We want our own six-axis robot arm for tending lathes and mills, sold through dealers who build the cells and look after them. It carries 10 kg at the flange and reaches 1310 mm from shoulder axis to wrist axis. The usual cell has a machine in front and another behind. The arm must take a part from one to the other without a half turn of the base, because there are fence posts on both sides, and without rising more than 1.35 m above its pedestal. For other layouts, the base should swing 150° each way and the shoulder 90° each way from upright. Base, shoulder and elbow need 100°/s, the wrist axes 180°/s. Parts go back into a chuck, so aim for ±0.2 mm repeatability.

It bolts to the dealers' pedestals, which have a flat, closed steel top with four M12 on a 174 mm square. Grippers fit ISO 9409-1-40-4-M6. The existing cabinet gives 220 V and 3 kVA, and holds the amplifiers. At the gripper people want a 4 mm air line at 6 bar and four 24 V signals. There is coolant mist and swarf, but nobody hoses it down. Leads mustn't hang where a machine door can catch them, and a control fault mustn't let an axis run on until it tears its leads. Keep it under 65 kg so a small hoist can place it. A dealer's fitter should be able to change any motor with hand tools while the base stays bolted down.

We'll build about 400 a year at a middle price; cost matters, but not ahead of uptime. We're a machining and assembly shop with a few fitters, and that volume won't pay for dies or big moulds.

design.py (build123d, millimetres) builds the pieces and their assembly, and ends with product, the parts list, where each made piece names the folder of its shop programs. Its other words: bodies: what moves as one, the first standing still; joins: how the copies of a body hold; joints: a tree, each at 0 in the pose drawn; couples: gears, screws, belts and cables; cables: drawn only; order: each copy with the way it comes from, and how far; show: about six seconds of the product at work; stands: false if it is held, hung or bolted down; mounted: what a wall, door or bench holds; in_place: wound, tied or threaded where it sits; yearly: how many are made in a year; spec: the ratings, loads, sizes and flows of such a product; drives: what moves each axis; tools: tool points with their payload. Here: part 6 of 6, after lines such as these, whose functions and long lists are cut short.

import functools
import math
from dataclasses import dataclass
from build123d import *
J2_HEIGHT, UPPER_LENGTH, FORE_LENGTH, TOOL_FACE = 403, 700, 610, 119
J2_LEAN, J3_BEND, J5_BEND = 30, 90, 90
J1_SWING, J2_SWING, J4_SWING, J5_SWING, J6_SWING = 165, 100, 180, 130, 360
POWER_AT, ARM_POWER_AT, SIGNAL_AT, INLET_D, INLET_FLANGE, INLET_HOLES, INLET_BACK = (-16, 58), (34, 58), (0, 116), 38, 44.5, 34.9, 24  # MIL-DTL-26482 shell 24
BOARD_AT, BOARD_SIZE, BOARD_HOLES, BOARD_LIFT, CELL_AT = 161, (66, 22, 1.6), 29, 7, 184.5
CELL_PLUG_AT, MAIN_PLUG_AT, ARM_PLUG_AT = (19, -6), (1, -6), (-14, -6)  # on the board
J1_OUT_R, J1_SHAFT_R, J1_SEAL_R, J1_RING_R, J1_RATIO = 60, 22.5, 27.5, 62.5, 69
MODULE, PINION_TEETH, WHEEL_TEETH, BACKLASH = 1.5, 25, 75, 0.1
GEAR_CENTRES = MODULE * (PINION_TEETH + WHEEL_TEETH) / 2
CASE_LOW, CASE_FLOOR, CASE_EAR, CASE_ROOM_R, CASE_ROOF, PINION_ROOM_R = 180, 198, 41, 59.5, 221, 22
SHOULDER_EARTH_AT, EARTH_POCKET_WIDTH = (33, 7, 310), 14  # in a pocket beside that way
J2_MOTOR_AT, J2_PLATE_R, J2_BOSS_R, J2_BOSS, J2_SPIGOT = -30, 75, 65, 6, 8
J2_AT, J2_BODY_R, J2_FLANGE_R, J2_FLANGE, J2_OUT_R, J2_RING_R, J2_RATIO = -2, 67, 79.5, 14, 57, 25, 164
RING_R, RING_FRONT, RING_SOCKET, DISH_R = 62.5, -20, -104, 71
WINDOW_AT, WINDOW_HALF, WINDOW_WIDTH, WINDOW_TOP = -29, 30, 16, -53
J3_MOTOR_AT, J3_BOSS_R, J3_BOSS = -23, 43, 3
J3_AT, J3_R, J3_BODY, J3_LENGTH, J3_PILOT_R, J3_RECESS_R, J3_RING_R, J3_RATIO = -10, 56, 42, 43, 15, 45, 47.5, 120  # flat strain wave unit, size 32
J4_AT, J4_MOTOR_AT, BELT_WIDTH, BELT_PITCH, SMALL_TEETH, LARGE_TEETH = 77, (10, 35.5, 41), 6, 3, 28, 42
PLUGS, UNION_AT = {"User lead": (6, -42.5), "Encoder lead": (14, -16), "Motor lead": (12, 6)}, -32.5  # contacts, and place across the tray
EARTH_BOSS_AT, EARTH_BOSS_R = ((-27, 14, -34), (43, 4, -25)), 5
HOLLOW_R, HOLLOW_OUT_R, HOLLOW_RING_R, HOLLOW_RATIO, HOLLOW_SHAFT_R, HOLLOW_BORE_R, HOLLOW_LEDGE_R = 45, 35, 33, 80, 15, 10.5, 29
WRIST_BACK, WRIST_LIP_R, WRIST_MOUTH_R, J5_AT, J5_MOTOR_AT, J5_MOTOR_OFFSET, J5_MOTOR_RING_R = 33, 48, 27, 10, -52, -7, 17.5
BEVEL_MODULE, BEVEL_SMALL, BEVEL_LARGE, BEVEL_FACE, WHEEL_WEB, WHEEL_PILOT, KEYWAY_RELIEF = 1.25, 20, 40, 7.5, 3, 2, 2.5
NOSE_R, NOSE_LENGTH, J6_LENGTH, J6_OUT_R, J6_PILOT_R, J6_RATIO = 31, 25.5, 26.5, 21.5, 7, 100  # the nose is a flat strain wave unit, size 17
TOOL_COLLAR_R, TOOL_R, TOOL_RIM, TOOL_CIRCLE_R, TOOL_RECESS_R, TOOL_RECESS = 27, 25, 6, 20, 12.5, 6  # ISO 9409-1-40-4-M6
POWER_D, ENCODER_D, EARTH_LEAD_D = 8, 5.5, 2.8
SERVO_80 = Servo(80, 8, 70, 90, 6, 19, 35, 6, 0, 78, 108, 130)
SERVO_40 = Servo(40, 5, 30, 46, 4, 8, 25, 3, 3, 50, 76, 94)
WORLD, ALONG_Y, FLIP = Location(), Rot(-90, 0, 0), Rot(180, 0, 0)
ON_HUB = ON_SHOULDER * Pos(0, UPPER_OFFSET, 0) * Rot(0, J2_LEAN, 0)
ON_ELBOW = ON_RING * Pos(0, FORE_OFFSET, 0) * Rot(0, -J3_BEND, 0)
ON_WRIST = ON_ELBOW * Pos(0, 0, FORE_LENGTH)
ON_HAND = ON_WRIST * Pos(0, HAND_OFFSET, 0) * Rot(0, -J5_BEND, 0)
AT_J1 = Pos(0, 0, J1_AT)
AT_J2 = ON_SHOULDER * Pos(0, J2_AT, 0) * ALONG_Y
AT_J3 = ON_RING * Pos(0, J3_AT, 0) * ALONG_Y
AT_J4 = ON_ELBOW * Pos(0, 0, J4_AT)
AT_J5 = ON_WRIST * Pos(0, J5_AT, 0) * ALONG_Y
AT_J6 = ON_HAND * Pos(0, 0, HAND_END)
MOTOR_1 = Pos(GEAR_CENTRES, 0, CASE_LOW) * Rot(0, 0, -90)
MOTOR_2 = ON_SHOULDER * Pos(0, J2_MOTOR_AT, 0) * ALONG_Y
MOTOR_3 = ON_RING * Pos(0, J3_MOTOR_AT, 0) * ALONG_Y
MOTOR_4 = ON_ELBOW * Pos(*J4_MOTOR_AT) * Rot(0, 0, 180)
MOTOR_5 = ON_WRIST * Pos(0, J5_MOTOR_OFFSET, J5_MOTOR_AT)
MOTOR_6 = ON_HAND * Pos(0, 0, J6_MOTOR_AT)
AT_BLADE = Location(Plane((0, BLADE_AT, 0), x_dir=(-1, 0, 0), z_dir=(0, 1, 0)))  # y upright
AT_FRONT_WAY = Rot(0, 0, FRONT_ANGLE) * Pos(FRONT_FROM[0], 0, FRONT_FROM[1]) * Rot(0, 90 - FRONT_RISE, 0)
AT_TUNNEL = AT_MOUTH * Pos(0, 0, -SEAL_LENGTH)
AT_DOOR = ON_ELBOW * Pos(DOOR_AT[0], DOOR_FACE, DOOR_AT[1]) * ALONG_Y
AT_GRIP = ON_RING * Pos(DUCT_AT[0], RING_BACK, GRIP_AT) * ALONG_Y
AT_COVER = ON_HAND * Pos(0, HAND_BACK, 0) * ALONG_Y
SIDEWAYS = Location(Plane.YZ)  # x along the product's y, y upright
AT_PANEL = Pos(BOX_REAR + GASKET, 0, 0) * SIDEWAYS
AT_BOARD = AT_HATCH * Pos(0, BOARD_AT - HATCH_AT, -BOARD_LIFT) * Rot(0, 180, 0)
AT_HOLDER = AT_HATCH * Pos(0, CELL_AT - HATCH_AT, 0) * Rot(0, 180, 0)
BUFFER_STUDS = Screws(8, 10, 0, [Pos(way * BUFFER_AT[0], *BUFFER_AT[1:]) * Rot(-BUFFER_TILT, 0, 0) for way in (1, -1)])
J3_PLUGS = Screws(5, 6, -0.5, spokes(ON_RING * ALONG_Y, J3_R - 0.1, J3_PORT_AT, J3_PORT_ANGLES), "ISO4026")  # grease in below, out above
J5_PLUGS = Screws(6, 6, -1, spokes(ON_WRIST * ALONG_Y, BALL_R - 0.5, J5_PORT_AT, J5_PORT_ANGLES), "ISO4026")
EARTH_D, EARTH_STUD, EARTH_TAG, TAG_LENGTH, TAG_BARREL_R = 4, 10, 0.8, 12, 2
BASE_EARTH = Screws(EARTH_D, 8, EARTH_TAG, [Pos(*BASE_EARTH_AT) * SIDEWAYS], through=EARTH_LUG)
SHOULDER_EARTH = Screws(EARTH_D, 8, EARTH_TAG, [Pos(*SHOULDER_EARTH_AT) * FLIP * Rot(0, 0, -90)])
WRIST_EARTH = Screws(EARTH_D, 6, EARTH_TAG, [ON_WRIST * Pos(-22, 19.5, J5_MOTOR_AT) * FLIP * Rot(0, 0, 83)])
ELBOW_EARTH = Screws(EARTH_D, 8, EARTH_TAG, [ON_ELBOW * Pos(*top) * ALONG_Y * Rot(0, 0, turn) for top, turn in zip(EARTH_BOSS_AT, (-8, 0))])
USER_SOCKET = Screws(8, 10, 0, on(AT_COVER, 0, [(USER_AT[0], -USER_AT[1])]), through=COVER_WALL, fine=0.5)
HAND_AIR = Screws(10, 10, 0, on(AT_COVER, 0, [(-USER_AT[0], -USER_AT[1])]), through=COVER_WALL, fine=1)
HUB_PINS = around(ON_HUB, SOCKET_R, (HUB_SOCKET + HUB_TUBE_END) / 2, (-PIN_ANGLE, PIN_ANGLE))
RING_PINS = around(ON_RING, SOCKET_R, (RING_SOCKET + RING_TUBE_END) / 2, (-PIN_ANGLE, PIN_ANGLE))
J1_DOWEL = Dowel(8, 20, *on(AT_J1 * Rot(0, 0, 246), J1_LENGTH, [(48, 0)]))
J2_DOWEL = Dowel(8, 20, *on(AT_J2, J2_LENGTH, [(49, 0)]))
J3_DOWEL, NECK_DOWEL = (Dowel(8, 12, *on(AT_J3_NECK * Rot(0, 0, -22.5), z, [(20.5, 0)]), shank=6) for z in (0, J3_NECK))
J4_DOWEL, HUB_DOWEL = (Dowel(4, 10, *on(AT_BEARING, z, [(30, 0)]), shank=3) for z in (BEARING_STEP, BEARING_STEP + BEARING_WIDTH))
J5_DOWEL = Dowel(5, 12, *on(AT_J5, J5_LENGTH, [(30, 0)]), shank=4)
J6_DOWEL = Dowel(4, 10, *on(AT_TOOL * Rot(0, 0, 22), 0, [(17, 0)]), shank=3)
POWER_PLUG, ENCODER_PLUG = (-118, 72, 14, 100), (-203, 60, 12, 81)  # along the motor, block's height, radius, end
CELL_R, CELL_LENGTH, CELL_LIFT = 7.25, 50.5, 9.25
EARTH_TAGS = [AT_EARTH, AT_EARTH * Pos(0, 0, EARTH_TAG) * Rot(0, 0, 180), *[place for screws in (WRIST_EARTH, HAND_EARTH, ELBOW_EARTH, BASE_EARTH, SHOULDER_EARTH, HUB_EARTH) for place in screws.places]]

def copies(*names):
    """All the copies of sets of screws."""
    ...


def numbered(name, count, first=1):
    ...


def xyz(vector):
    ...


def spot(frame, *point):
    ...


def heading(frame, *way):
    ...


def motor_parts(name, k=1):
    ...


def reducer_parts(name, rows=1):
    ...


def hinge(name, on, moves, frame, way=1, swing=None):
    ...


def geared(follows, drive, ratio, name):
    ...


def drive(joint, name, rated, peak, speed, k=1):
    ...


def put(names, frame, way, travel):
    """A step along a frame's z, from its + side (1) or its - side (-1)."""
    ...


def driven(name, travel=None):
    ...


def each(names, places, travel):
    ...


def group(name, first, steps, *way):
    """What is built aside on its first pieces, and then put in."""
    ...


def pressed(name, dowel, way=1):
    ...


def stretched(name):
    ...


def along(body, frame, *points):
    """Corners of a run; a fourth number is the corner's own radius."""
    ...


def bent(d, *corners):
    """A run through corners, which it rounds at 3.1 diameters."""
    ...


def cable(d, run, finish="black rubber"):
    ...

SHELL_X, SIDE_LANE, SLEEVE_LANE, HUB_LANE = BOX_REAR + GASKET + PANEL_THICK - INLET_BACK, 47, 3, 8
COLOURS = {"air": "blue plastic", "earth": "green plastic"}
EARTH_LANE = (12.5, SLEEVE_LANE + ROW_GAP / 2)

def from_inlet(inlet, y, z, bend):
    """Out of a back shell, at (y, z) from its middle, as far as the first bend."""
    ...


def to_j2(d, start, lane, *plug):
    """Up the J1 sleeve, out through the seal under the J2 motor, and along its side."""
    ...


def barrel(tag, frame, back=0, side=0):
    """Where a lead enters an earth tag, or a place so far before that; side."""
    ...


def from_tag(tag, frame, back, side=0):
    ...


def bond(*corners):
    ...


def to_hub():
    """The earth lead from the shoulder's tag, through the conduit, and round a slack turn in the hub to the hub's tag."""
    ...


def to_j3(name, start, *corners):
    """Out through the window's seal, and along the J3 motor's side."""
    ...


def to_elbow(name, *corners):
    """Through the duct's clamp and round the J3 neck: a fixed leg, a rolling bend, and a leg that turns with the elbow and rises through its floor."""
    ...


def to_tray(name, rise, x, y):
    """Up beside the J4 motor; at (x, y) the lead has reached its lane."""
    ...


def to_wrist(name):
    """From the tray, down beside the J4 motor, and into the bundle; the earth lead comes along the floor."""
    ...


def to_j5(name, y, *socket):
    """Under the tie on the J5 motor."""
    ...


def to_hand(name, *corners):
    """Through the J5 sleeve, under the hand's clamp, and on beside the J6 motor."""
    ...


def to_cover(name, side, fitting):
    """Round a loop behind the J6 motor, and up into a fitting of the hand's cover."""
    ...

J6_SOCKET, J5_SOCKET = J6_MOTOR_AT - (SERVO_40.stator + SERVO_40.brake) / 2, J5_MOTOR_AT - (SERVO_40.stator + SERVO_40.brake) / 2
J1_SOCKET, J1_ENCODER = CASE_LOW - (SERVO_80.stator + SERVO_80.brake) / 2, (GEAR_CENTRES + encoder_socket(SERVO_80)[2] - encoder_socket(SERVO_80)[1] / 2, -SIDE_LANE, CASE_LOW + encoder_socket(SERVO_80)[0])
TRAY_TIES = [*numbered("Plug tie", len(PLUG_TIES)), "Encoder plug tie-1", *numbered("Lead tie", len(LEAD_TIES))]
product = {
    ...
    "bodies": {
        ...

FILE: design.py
        "hand": ["Hand housing-1", "Hand cover-1", "Hand gasket-1", "Hand end gasket-1", "Wrist reducer output-1", "Wrist cable sleeve-1", "Wrist sleeve O-ring-1", "Hand cable clamp-1", "Wrist dowel-1", "J6 motor plate-1", "J6 reducer case-1", "J6 reducer rollers-1",
                 "User socket-1", "Air fitting-2", "Earth tag-4", *motor_parts("Wrist", 3)[:3],
                 *copies("J5 output screw", "J6 motor screw", "J6 plate screw", "J6 case screw", "Hand cover screw", "Hand plug", "Hand earth screw", "Hand clamp screw")],
        "flange": ["Tool flange-1", "Tool flange O-ring-1", "J6 reducer output-1", "Flange dowel-2", *copies("Tool flange screw")],
        "J1 input": ["J1 reducer input-1", "J1 gear wheel-1", *copies("J1 wheel screw")],
        "J1 rotor": ["J1 motor rotor-1", "J1 pinion-1", *copies("J1 pinion set screw")],
        "J2 rotor": ["J2 motor rotor-1", "J2 reducer input-1", *copies("J2 end screw")],
        "J3 rotor": ["J3 motor rotor-1", "J3 reducer input-1"],
        "J4 input": ["J4 reducer input-1", "J4 input pulley-1", *copies("Input pulley screw")],
        "J4 rotor": ["Wrist motor rotor-1", "J4 motor pulley-1", *copies("Motor pulley set screw")],
        "J5 input": ["Wrist reducer input-1", "J5 bevel wheel-1", "Wheel shim-1", *copies("Bevel wheel screw")],
        "J5 rotor": ["Wrist motor rotor-2", "J5 bevel pinion-1", "Pinion shim-1", "Pinion bearing inner ring-1", *copies("J5 end screw")],
        "J6 rotor": ["Wrist motor rotor-3", "J6 reducer input-1", *copies("J6 end screw")],
    },
    "joins": [
        ["Upper tube-1", "Hub-1", "glue"], ["Upper tube-1", "Elbow bracket-1", "glue"],
        ["Collar cap-1", "Forearm tube-1", "clamp"], ["Collar cap-1", "J4 hub-1", "clamp"], ["Wrist clamp cap-1", "Forearm tube-1", "clamp"], ["Wrist clamp cap-1", "Wrist housing-1", "clamp"],
        *[[pin, housing, "press"] for pin, housing in zip(numbered("Upper tube pin", 4), ["Hub-1"] * 2 + ["Elbow bracket-1"] * 2)],
        *[[standoff, "Battery cover-1", "press"] for standoff in numbered("Standoff", 2)],
        ["Output dowel-1", "J1 reducer output-1", "press"], ["Output dowel-2", "J2 reducer output-1", "press"], ["Neck dowel-1", "J3 neck-1", "press"], ["Neck dowel-2", "J3 neck-1", "press"],
        ["Wrist dowel-1", "Hand housing-1", "press"], ["Flange dowel-1", "Forearm bearing inner ring-1", "press"], ["Flange dowel-2", "Tool flange-1", "press"], ["Flange dowel-3", "Forearm bearing inner ring-1", "press"],
        ["J1 shaft seal-1", "J1 gear case-1", "press"], ["J2 shaft seal-1", "J2 motor plate-1", "press"], ["J5 shaft seal-1", "Wrist housing-1", "press"], ["Pinion bearing inner ring-1", "J5 bevel pinion-1", "press"],
        ["Tunnel seal-1", "Shoulder-1", "press"], ["Tunnel seal-2", "J2 conduit-1", "press"], ["Conduit V-ring-1", "J2 conduit-1", "press"], ["J2 lead seal-1", "Shoulder-1", "press"], ["Window seal-1", "Elbow bracket-1", "press"],
        ["Earth stud-1", "Connector panel-1", "press"], ["Backup cell-1", "Cell holder-1", "snap"], ["Felt ring-1", "Elbow housing-1", "glue"], ["Hand end gasket-1", "Hand housing-1", "glue"],
        ["Wrist cable tie-1", "Wrist motor encoder-2", "tie"], ["Loop tie-1", "Turning comb-1", "tie"], *[[tie, "Connector tray-1", "tie"] for tie in TRAY_TIES],
        ["Plug tie-1", "Motor lead plug-1", "tie"], ["Plug tie-2", "User lead plug-1", "tie"], ["Plug tie-2", "Air union-1", "tie"], ["Encoder plug tie-1", "Encoder lead plug-1", "tie"],
    ],
    # the ranges are the controller's; the J1 blade and the J2 buffers meet about 2 degrees beyond them
    "joints": [
        hinge("J1", "base", "shoulder", AT_J1, 1, (-J1_SWING, J1_SWING)),
        hinge("J2", "shoulder", "upper arm", AT_J2, 1, (-J2_SWING - J2_LEAN, J2_SWING - J2_LEAN)),
        hinge("J3", "upper arm", "elbow", AT_J3, -1, (-J3_BEND, 360 - J3_BEND)),
        hinge("J4", "elbow", "forearm", AT_J4, 1, (-J4_SWING, J4_SWING)),
        hinge("J5", "forearm", "hand", AT_J5, -1, (-J5_SWING - J5_BEND, J5_SWING - J5_BEND)),
        hinge("J6", "hand", "flange", AT_J6, 1, (-J6_SWING, J6_SWING)),
        hinge("J1 input", "base", "J1 input", AT_J1),
        hinge("J1 rotor", "base", "J1 rotor", MOTOR_1),
        hinge("J2 rotor", "shoulder", "J2 rotor", MOTOR_2),
        hinge("J3 rotor", "upper arm", "J3 rotor", MOTOR_3, -1),
        hinge("J4 input", "elbow", "J4 input", AT_J4),
        hinge("J4 rotor", "elbow", "J4 rotor", MOTOR_4),
        hinge("J5 input", "forearm", "J5 input", AT_J5, -1),
        hinge("J5 rotor", "forearm", "J5 rotor", MOTOR_5),
        hinge("J6 rotor", "hand", "J6 rotor", MOTOR_6),
    ],
    "couples": [
        geared("J1 input", "J1", -J1_RATIO, "J1"),
        {"follows": "J1 rotor", "drive": "J1 input", "ratio": -WHEEL_TEETH / PINION_TEETH, "between": ["J1 pinion-1", "J1 gear wheel-1"]},
        geared("J2 rotor", "J2", J2_RATIO, "J2"),
        geared("J3 rotor", "J3", -J3_RATIO, "J3"),
        geared("J4 input", "J4", -HOLLOW_RATIO, "J4"),
        {"follows": "J4 rotor", "drive": "J4 input", "between": ["J4 motor pulley-1", "J4 input pulley-1"], "belt": "J4 belt-1"},
        geared("J5 input", "J5", -HOLLOW_RATIO, "Wrist"),
        {"follows": "J5 rotor", "drive": "J5 input", "ratio": -BEVEL_LARGE / BEVEL_SMALL, "between": ["J5 bevel pinion-1", "J5 bevel wheel-1"]},
        geared("J6 rotor", "J6", -J6_RATIO, "J6"),
    ],
    # rated and peak: the motor's torque through its gearing at 80%, or less where the controller keeps it to what reducer and stop bear; J1, J4, J5 and J6 reach their speed at 3800, 4440, 5520 and 6000 rpm
    "drives": [
        drive("J1", "J1", 310, 660, 110), drive("J2", "J2", 412, 1029, 110), drive("J3", "J3", 122, 247, 121),
        drive("J4", "Wrist", 30, 74, 222), drive("J5", "Wrist", 34, 74, 207, 2), drive("J6", "Wrist", 16, 37, 360, 3),
    ],
    "tools": [{"on": "Tool flange-1", "at": spot(ON_HAND, 0, 0, TOOL_FACE), "payload_kg": 10}],
    # Rails, all from the control cabinet (220 V, 3 kVA), which holds their fuses, and whose two-channel stop circuit opens the amplifiers' contactor and drops the brakes:
    #   motor power, one amplifier an axis, 220 V three-phase, rated / peak: J1 4.2 / 12.6 A, J2 8.2 / 25 A, J3 2.8 / 8.4 A, J4 to J6 1.1 / 3.3 A
    #   brakes, 24 V 2.3 A, one output an axis: J1 0.45 A, J2 0.75 A, J3 0.3 A, J4 to J6 0.26 A
    #   encoders, 5 V 0.9 A, 0.15 A each, one serial input an axis
    #   encoder backup, 3.6 V 0.6 mA, from the cell through the battery board's 50 mA fuse and diode, joined to each encoder's lead in the signal socket's back shell
    #   user, 24 V 1 A with four signals, and air at 6 bar, to the hand's cover
    #   earth, from the power inlet and the frame's own terminal, by a core to every motor, and by a 1.5 mm2 bonding lead from the panel's stud to a tag on each of base, shoulder, hub, elbow, wrist and hand (0.04 ohm);
    #   the conduit and the forearm tube are bonded through their bare, screwed faces, the upper tube and the bracket through their pins
    # Inlet, 19 contacts of 23 A: J1 and J2, each 4 x 1.5 + 2 x 0.25 mm2. A phase of J2 has two contacts, 12.5 A each at the peak; with J1, both brakes, both earth cores and the stud's link, 16 are taken.
    # Arm inlet, 31 contacts of 13 A: J3 4 x 0.5 + 2 x 0.14, J4 to J6 4 x 0.34 + 2 x 0.14, thin-walled ETFE; 24 are taken.
    # Signal socket, 61 contacts: a screened lead of three pairs to each encoder, and the user's lead.
    # On the elbow's tray: J5 and J6 motors and brakes 12 contacts, their encoders 14, the user's lead 6, each in a plug of its own, and the air's union; the J4 leads go straight to their motor.
    # The leads are torsion cable. They are gripped by the back shells, the rubber inserts, the clamps at J3 and in the hand, and the ties, and lie in grease in the sleeves and the combs.
    "cables": [
        cable(POWER_D, bent(POWER_D, *along("base", WORLD, *from_inlet(POWER_AT, 2, 10, 123), (123, -SIDE_LANE, J1_SOCKET + 50), (-20, -SIDE_LANE, J1_SOCKET + 50), (-20, -SIDE_LANE, J1_SOCKET), (GEAR_CENTRES - SERVO_80.side / 6, -SIDE_LANE, J1_SOCKET)))),
        cable(ENCODER_D, bent(ENCODER_D, *along("base", WORLD, *from_inlet(SIGNAL_AT, -2, -10, 131), (131, 0, 28), (100, -SIDE_LANE, 28), (-20, -SIDE_LANE, 28), (-20, -SIDE_LANE, J1_ENCODER[2]), J1_ENCODER))),
        to_j2(POWER_D, from_inlet(POWER_AT, -9, -2, 135), (-0.1, -9), (66, -100, J2_HEIGHT - 24), (91, J2_MOTOR_AT + POWER_PLUG[0] + 12, J2_HEIGHT - 4)),
        to_j2(ENCODER_D, [*from_inlet(SIGNAL_AT, -12, 0, 132), (132, -55, 95)], (8.4, -6.5), (74, -100, J2_HEIGHT - 36), (66, -180, J2_HEIGHT - 26), (73, J2_MOTOR_AT + ENCODER_PLUG[0] + 10, J2_HEIGHT - 4)),
        to_j3("J3 motor", RING_SOCKET, (15, WINDOW_AT, -48), (35, -62, -16), (34, J3_MOTOR_AT - 75.5, -2)),
        to_j3("J3 encoder", -300, (21.5, WINDOW_AT, -56), (37, -62, -28), (35, J3_MOTOR_AT - 107, -18), (35, J3_MOTOR_AT - 107, 2.4)),
        to_elbow("J4 motor", 16, (-13.4, J4_MOTOR_AT[1], 0), (-13.4, J4_MOTOR_AT[1], -15.3)),
        to_elbow("J4 encoder", 19, (-13.4, 23, -39), (-13.4, 37.1, -39)),
        to_elbow("earth", EARTH_BOSS_AT[0][1] + TAG_BARREL_R, barrel(ELBOW_EARTH.places[0], ON_ELBOW)),
        to_tray("J6 motor", 22, -27, 44), to_tray("J6 encoder", 24, -27, 44), to_tray("air", 20, -27, 42),
        to_tray("J5 motor", 20, -28, 44), to_tray("J5 encoder", 20, -31, 42), to_tray("user", 13, -32, 33),
        to_j5("J5 motor", 3.5, (22.5, J5_MOTOR_OFFSET + 3.5, -129), (22.5, J5_MOTOR_OFFSET + 3.5, J5_SOCKET - SERVO_40.side / 6)),
        to_j5("J5 encoder", -5, (21.4, J5_MOTOR_OFFSET - 5, J5_MOTOR_AT - SERVO_40.brake - SERVO_40.side / 5)),
        cable(EARTH_LEAD_D, to_wrist("earth") + bent(EARTH_LEAD_D, *along("forearm", ON_WRIST, (1, 0, -190), (1, 3, -176), (0, 26, -155), (0, 26, -70), *from_tag(WRIST_EARTH.places[0], ON_WRIST, 10, -1)[::-1])), COLOURS["earth"]),
        to_hand("J6 motor", (23.3, 3, 28), (23.3, 3, J6_SOCKET + SERVO_40.side / 6)),
        to_hand("J6 encoder", (23, -2, -30), (23, -2, -17)),
        to_cover("user", 1, USER_SOCKET),
        to_cover("air", -1, HAND_AIR),
        to_hand("earth"),
        *[cable(1.3, bent(1.3, *along("base", AT_HOLDER, (way * (CELL_LENGTH / 2 + 1), 0, CELL_LIFT + 2.6), (way * (CELL_LENGTH / 2 + 1), 0, 26)), *along("base", AT_BOARD, (CELL_PLUG_AT[0] + way, CELL_PLUG_AT[1], 18), (CELL_PLUG_AT[0] + way, CELL_PLUG_AT[1], BOARD_SIZE[2]))), colour)
          for way, colour in ((-1, "red plastic"), (1, "black plastic"))],
        *[cable(3, bent(3, *along("base", AT_BOARD, (*plug, BOARD_SIZE[2]), (*plug, 42), (-8 * y, plug[1], 42)), *along("base", WORLD, (125, 8 * y, 131), *from_inlet(SIGNAL_AT, y, 15, 125)[::-1]))) for plug, y in ((ARM_PLUG_AT, 5), (MAIN_PLUG_AT, -4))],
        bond(*along("base", WORLD, *from_tag(EARTH_TAGS[1], WORLD, 9), (140, 14, 90), *from_inlet(POWER_AT, 12, 4, 140)[::-1])),
        bond(*along("base", WORLD, *from_tag(EARTH_TAGS[0], WORLD, 9), (70, 58, 149), (70, 58, 20), *from_tag(BASE_EARTH.places[0], WORLD, 10, 1)[::-1])),
        bond(*along("base", WORLD, *from_tag(BASE_EARTH.places[0], WORLD, 10, -1), (30, 45, 20), (*EARTH_LANE, 120), (*EARTH_LANE, CASE_LOW)), *along("shoulder", WORLD, (*EARTH_LANE, SHOULDER_EARTH_AT[2] - TAG_BARREL_R), barrel(SHOULDER_EARTH.places[0], WORLD, 0, -1))),
        to_hub(),
    ],
    # The leads are drawn in as each joint is built, and get their plug housings afterwards; the forearm's harness parts from the arm's on the elbow's tray, and the J4 belt is changed over its ends.
    # In service the J1 motor tips out through the rear panel's opening, the J3 motor comes off from outside, the wrist with the J5 motor by its clamp's two screws, and the forearm by its collar's four.
    # The diamond pins are pressed into neck, forearm bearing's inner ring, hand and tool flange on the bench, so that no press force passes a reducer's rollers; the setting tool holds their lands across the radius.
    "order": [
        {"put": ["Base-1"]},
        put("J1 stop blade-1", AT_BLADE, 1, 20), driven("Stop blade screw"), put("Earth tag-7", AT_PANEL, 1, 15), driven("Base earth screw", 55), driven("Frame earth screw"),
        put(reducer_parts("J1", rows=2), WORLD, 1, 110), driven("J1 case screw"), driven("J1 vent plug", 45), put("J1 cable sleeve-1", WORLD, 1, 130), pressed("Output dowel-1", J1_DOWEL),
        *group("shoulder", "Shoulder-1", [driven("J2 vent plug"), put("Tunnel seal-1", AT_TUNNEL, 1, 20), put("J2 lead seal-1", AT_FRONT_WAY, 1, 70),
                                          put("Earth tag-8", WORLD, -1, 30), driven("Shoulder earth screw", 35)], WORLD, 1, 30), driven("J1 output screw"),
        put("J1 gear wheel-1", WORLD, -1, 230), driven("J1 wheel screw"), put("J1 O-ring-1", WORLD, -1, 230),
        *group("gear case", "J1 gear case-1", [put("J1 shaft seal-1", WORLD, 1, 40), put("J1 motor O-ring-1", WORLD, -1, 10), driven("J1 grease plug")], WORLD, -1, 235), driven("Gear case screw"),
        *group("J1 motor", motor_parts("J1"), [put("J1 pinion-1", WORLD, 1, 35), driven("J1 pinion set screw")], WORLD, -1, 230), driven("J1 motor screw"),
        *group("J2 reducer", reducer_parts("J2", rows=2), [stretched("J2 case O-ring-1"), put("J2 output O-ring-1", AT_J2, 1, 10), pressed("Output dowel-2", J2_DOWEL)], AT_J2, 1, 130), driven("J2 case screw"),
        put(numbered("J2 buffer", 2), BUFFER_STUDS.places[0], 1, 80),
        *group("J2 plate", "J2 motor plate-1", [put("J2 shaft seal-1", AT_J2, 1, 15), stretched("J2 plate O-ring-1")], AT_J2, -1, 100),
        put(motor_parts("J2"), AT_J2, -1, 120), driven("J2 motor screw"), driven("J2 end screw"),
        put("J2 lead cover-1", SIDEWAYS, 1, 60), driven("J2 lead cover screw"),
        *group("upper arm", "Hub-1", [put("Upper tube-1", ON_HUB, 1, 45), *group("bracket", "Elbow bracket-1", [put("Window seal-1", ON_HUB, -1, 55), put("Duct clamp-1", AT_GRIP, 1, 35), put("Duct clamp plate-1", AT_GRIP, 1, 15), driven("Duct clamp screw")], ON_HUB, 1, 40),
                                      *each(numbered("Upper tube pin", 4), HUB_PINS + RING_PINS, 20), driven("J2 grease plug")], AT_J2, 1, 100),
        driven("J2 output screw"), put("Earth tag-9", AT_J2, 1, 80), driven("Hub earth screw", 85),
        *group("hub cap", "Hub cap-1", [stretched("Hub cap O-ring-1")], AT_J2, 1, 30), driven("Hub cap screw"),
        *group("conduit", "J2 conduit-1", [put("Conduit V-ring-1", AT_J2, -1, 20), put("Tunnel seal-2", AT_J2, -1, 20)], AT_J2, 1, 25), driven("Conduit screw"),
        put("Fixed comb-1", AT_J3, -1, 130), put(reducer_parts("J3"), AT_J3, -1, 120), put("J3 O-ring-1", AT_J3, -1, 70), put("J3 motor plate-1", AT_J3, -1, 70), driven("J3 case screw"), *each(copies("J3 grease plug"), J3_PLUGS.places, 20),
        put("J3 motor O-ring-1", AT_J3, -1, 70), put(motor_parts("J3"), AT_J3, -1, 80), driven("J3 motor screw"),
        put("J3 lead cover-1", AT_J3, -1, 130), driven("J3 lead cover screw"),
        *group("neck", "J3 neck-1", [pressed("Neck dowel-1", J3_DOWEL, -1), pressed("Neck dowel-2", NECK_DOWEL)], AT_J3, 1, 55),
        *group("elbow", "Elbow housing-1", [put("Felt ring-1", AT_J3, -1, 10), put("Turning comb-1", AT_J3, -1, 85), driven("Comb screw", 70), {"put": ["Loop tie-1"], "in_place": "tied"},
                                            put(numbered("Earth tag", 2, 5), AT_J3, 1, 70), driven("Elbow earth screw", 70)], AT_J3, 1, 75), driven("J3 output screw"),
        *group("J4 reducer", reducer_parts("J4"), [put("J4 input pulley-1", AT_J4, -1, 15), driven("Input pulley screw")], AT_J4, 1, 70),
        *group("forearm bearing", ["Forearm bearing inner ring-1", "Forearm bearing outer ring-1", "Forearm bearing rollers-1"],
               [pressed("Flange dowel-3", HUB_DOWEL), pressed("Flange dowel-1", J4_DOWEL, -1), put("Forearm bearing shim-1", AT_J4, -1, 15)], AT_J4, 1, 25), driven("J4 case screw"),
        *group("J4 motor", motor_parts("Wrist"), [put("J4 motor mount-1", AT_J4, 1, 45), driven("J4 motor screw", 100), put("J4 motor pulley-1", AT_J4, 1, 25), driven("Motor pulley set screw")], AT_DOOR, 1, 60),
        {"put": ["J4 belt-1"], "in_place": "opened"},  # it is hung on the motor's pulley and slipped over the one without flanges
        driven("J4 mount screw"),
        *group("tray", "Connector tray-1", [*[put([f"{name} socket-1", f"{name} plug-1"], AT_DOOR, 1, 15) for name in PLUGS], put("Air union-1", AT_DOOR, 1, 15),
                                            *[{"put": [tie], "in_place": "tied"} for tie in TRAY_TIES]], AT_DOOR, 1, 20), driven("Tray screw"),
        put("Elbow gasket-1", AT_DOOR, 1, 20), put("Elbow cover-1", AT_DOOR, 1, 20), driven("Elbow cover screw"),
        put("J4 cable sleeve-1", AT_J4, 1, 80), put("J4 hub-1", AT_J4, 1, 25), driven("J4 output screw"),
        put("Forearm tube-1", AT_J4, 1, 30), put("Forearm key-1", AT_DOOR, 1, 10), put("Forearm collar-1", AT_DOOR, -1, 60), put("Collar cap-1", AT_DOOR, 1, 60), driven("Collar screw", 40),
        *group("wrist", "Wrist housing-1", [
            put("J5 shaft seal-1", AT_J5, 1, 50), put("J5 O-ring-1", AT_J5, 1, 45),
            *group("J5 reducer", reducer_parts("Wrist"), [put("Wheel shim-1", AT_J5, -1, 10), put("J5 bevel wheel-1", AT_J5, -1, 20), driven("Bevel wheel screw")], AT_J5, 1, 60),
            driven("J5 case screw"), *each(copies("J5 grease plug"), J5_PLUGS.places, 12), put("J5 motor O-ring-1", MOTOR_5, -1, 15),
            *group("J5 motor", motor_parts("Wrist", 2), [
                put("Pinion shim-1", MOTOR_5, 1, 5), *group("J5 pinion", "J5 bevel pinion-1", [put(["Pinion bearing inner ring-1", "Pinion bearing outer ring-1", "Pinion bearing balls-1"], MOTOR_5, -1, 25)], MOTOR_5, 1, 30), driven("J5 end screw")], MOTOR_5, -1, 60),
            driven("J5 motor screw", 100), put("Earth tag-3", MOTOR_5, -1, 100), driven("Wrist earth screw", 100), {"put": ["Wrist cable tie-1"], "in_place": "tied"}], ON_WRIST, 1, 110),
        put("Forearm key-2", AT_J5, 1, 15), put("Wrist clamp-1", AT_J5, -1, 60), put("Wrist clamp cap-1", AT_J5, 1, 60), driven("Wrist screw", 40),
        put("Wrist sleeve O-ring-1", AT_J5, 1, 10), put("Wrist cable sleeve-1", AT_J5, 1, 70),
        *group("hand", "Hand housing-1", [pressed("Wrist dowel-1", J5_DOWEL, -1), driven("Hand plug")], AT_J5, 1, 20), driven("J5 output screw"), put("Earth tag-4", AT_J5, 1, 60), driven("Hand earth screw"),
        put("Hand cable clamp-1", AT_J5, 1, 60), driven("Hand clamp screw"),
        {"group": "J6 motor", "steps": [{"put": motor_parts("Wrist", 3)}, put("J6 motor plate-1", MOTOR_6, 1, 30), driven("J6 motor screw", 100)]},
        {"put": ["@J6 motor"], "path": [xyz(Vector(heading(ON_HAND, 0, 0, -1)) * 19), xyz(Vector(heading(ON_HAND, 0, 1, 0)) * 60)]}, driven("J6 plate screw"),
        put(reducer_parts("J6"), AT_J6, 1, 20), driven("J6 case screw"), driven("J6 end screw"), *group("tool flange", "Tool flange-1", [pressed("Flange dowel-2", J6_DOWEL, -1), put("Tool flange O-ring-1", AT_J6, -1, 10)], AT_J6, 1, 15), driven("Tool flange screw"),
        put("Hand end gasket-1", AT_J5, 1, 30), put("Hand gasket-1", AT_J5, 1, 30),
        *group("hand cover", "Hand cover-1", [put(["User socket-1", "Air fitting-2"], AT_COVER, 1, 15)], AT_J5, 1, 30), driven("Hand cover screw"),
        *group("wrist cap", "Wrist cap-1", [put("Wrist cap O-ring-1", AT_J5, 1, 10)], AT_J5, -1, 15), driven("Wrist cap screw"),
        put("Panel gasket-1", AT_PANEL, 1, 15),
        *group("panel", "Connector panel-1", [put(["Inlet socket-1", "Arm inlet socket-1", "Signal socket-1", "Air fitting-1"], AT_PANEL, 1, 30), driven("Inlet screw"), put("Earth stud-1", AT_PANEL, 1, 15),
                                              put("Earth tag-1", AT_PANEL, -1, 12), put("Earth tag-2", AT_PANEL, -1, 12), put("Earth nut-1", AT_PANEL, -1, 12)], AT_PANEL, 1, 40), driven("Panel screw"),
        put("Battery gasket-1", AT_PANEL, 1, 15),
        *group("battery", "Battery cover-1", [put(numbered("Standoff", 2), AT_PANEL, 1, 15), put("Battery board-1", AT_BOARD, 1, 10), driven("Board screw"),
                                              put("Cell holder-1", AT_HOLDER, 1, 10), driven("Cell holder screw"), put("Backup cell-1", AT_HOLDER, 1, 20)], AT_PANEL, 1, 30), driven("Battery cover screw"),
    ],
    "show": [
        {"move": {"J1": -35, "J2": -55, "J3": -15, "J5": -10}, "seconds": 1.2},
        {"move": {"J6": 120}, "seconds": 0.6},
        {"move": {"J1": 0, "J2": -30, "J3": 90, "J5": -90}, "seconds": 1.2},
        {"move": {"J1": 35, "J2": -5, "J3": 195, "J5": -170, "J6": -120}, "seconds": 1.2},
        {"move": {"J4": 90}, "seconds": 0.5},
        {"move": {"J4": 0, "J5": -90}, "seconds": 0.5},
        {"move": {"J1": 0, "J2": 0, "J3": 0, "J5": 0, "J6": 0}, "seconds": 1.7},
    ],
    "spec": {"grams": 56600, "volts": 220, "watts": 3000, "mates": [["Tool flange-1", f"PCD {2 * TOOL_CIRCLE_R}"]],
             "loads": [{"on": "Tool flange-1", "newtons": 200, "way": [0, 0, -1], "at": spot(ON_HAND, 0, 0, TOOL_FACE)}]},
}
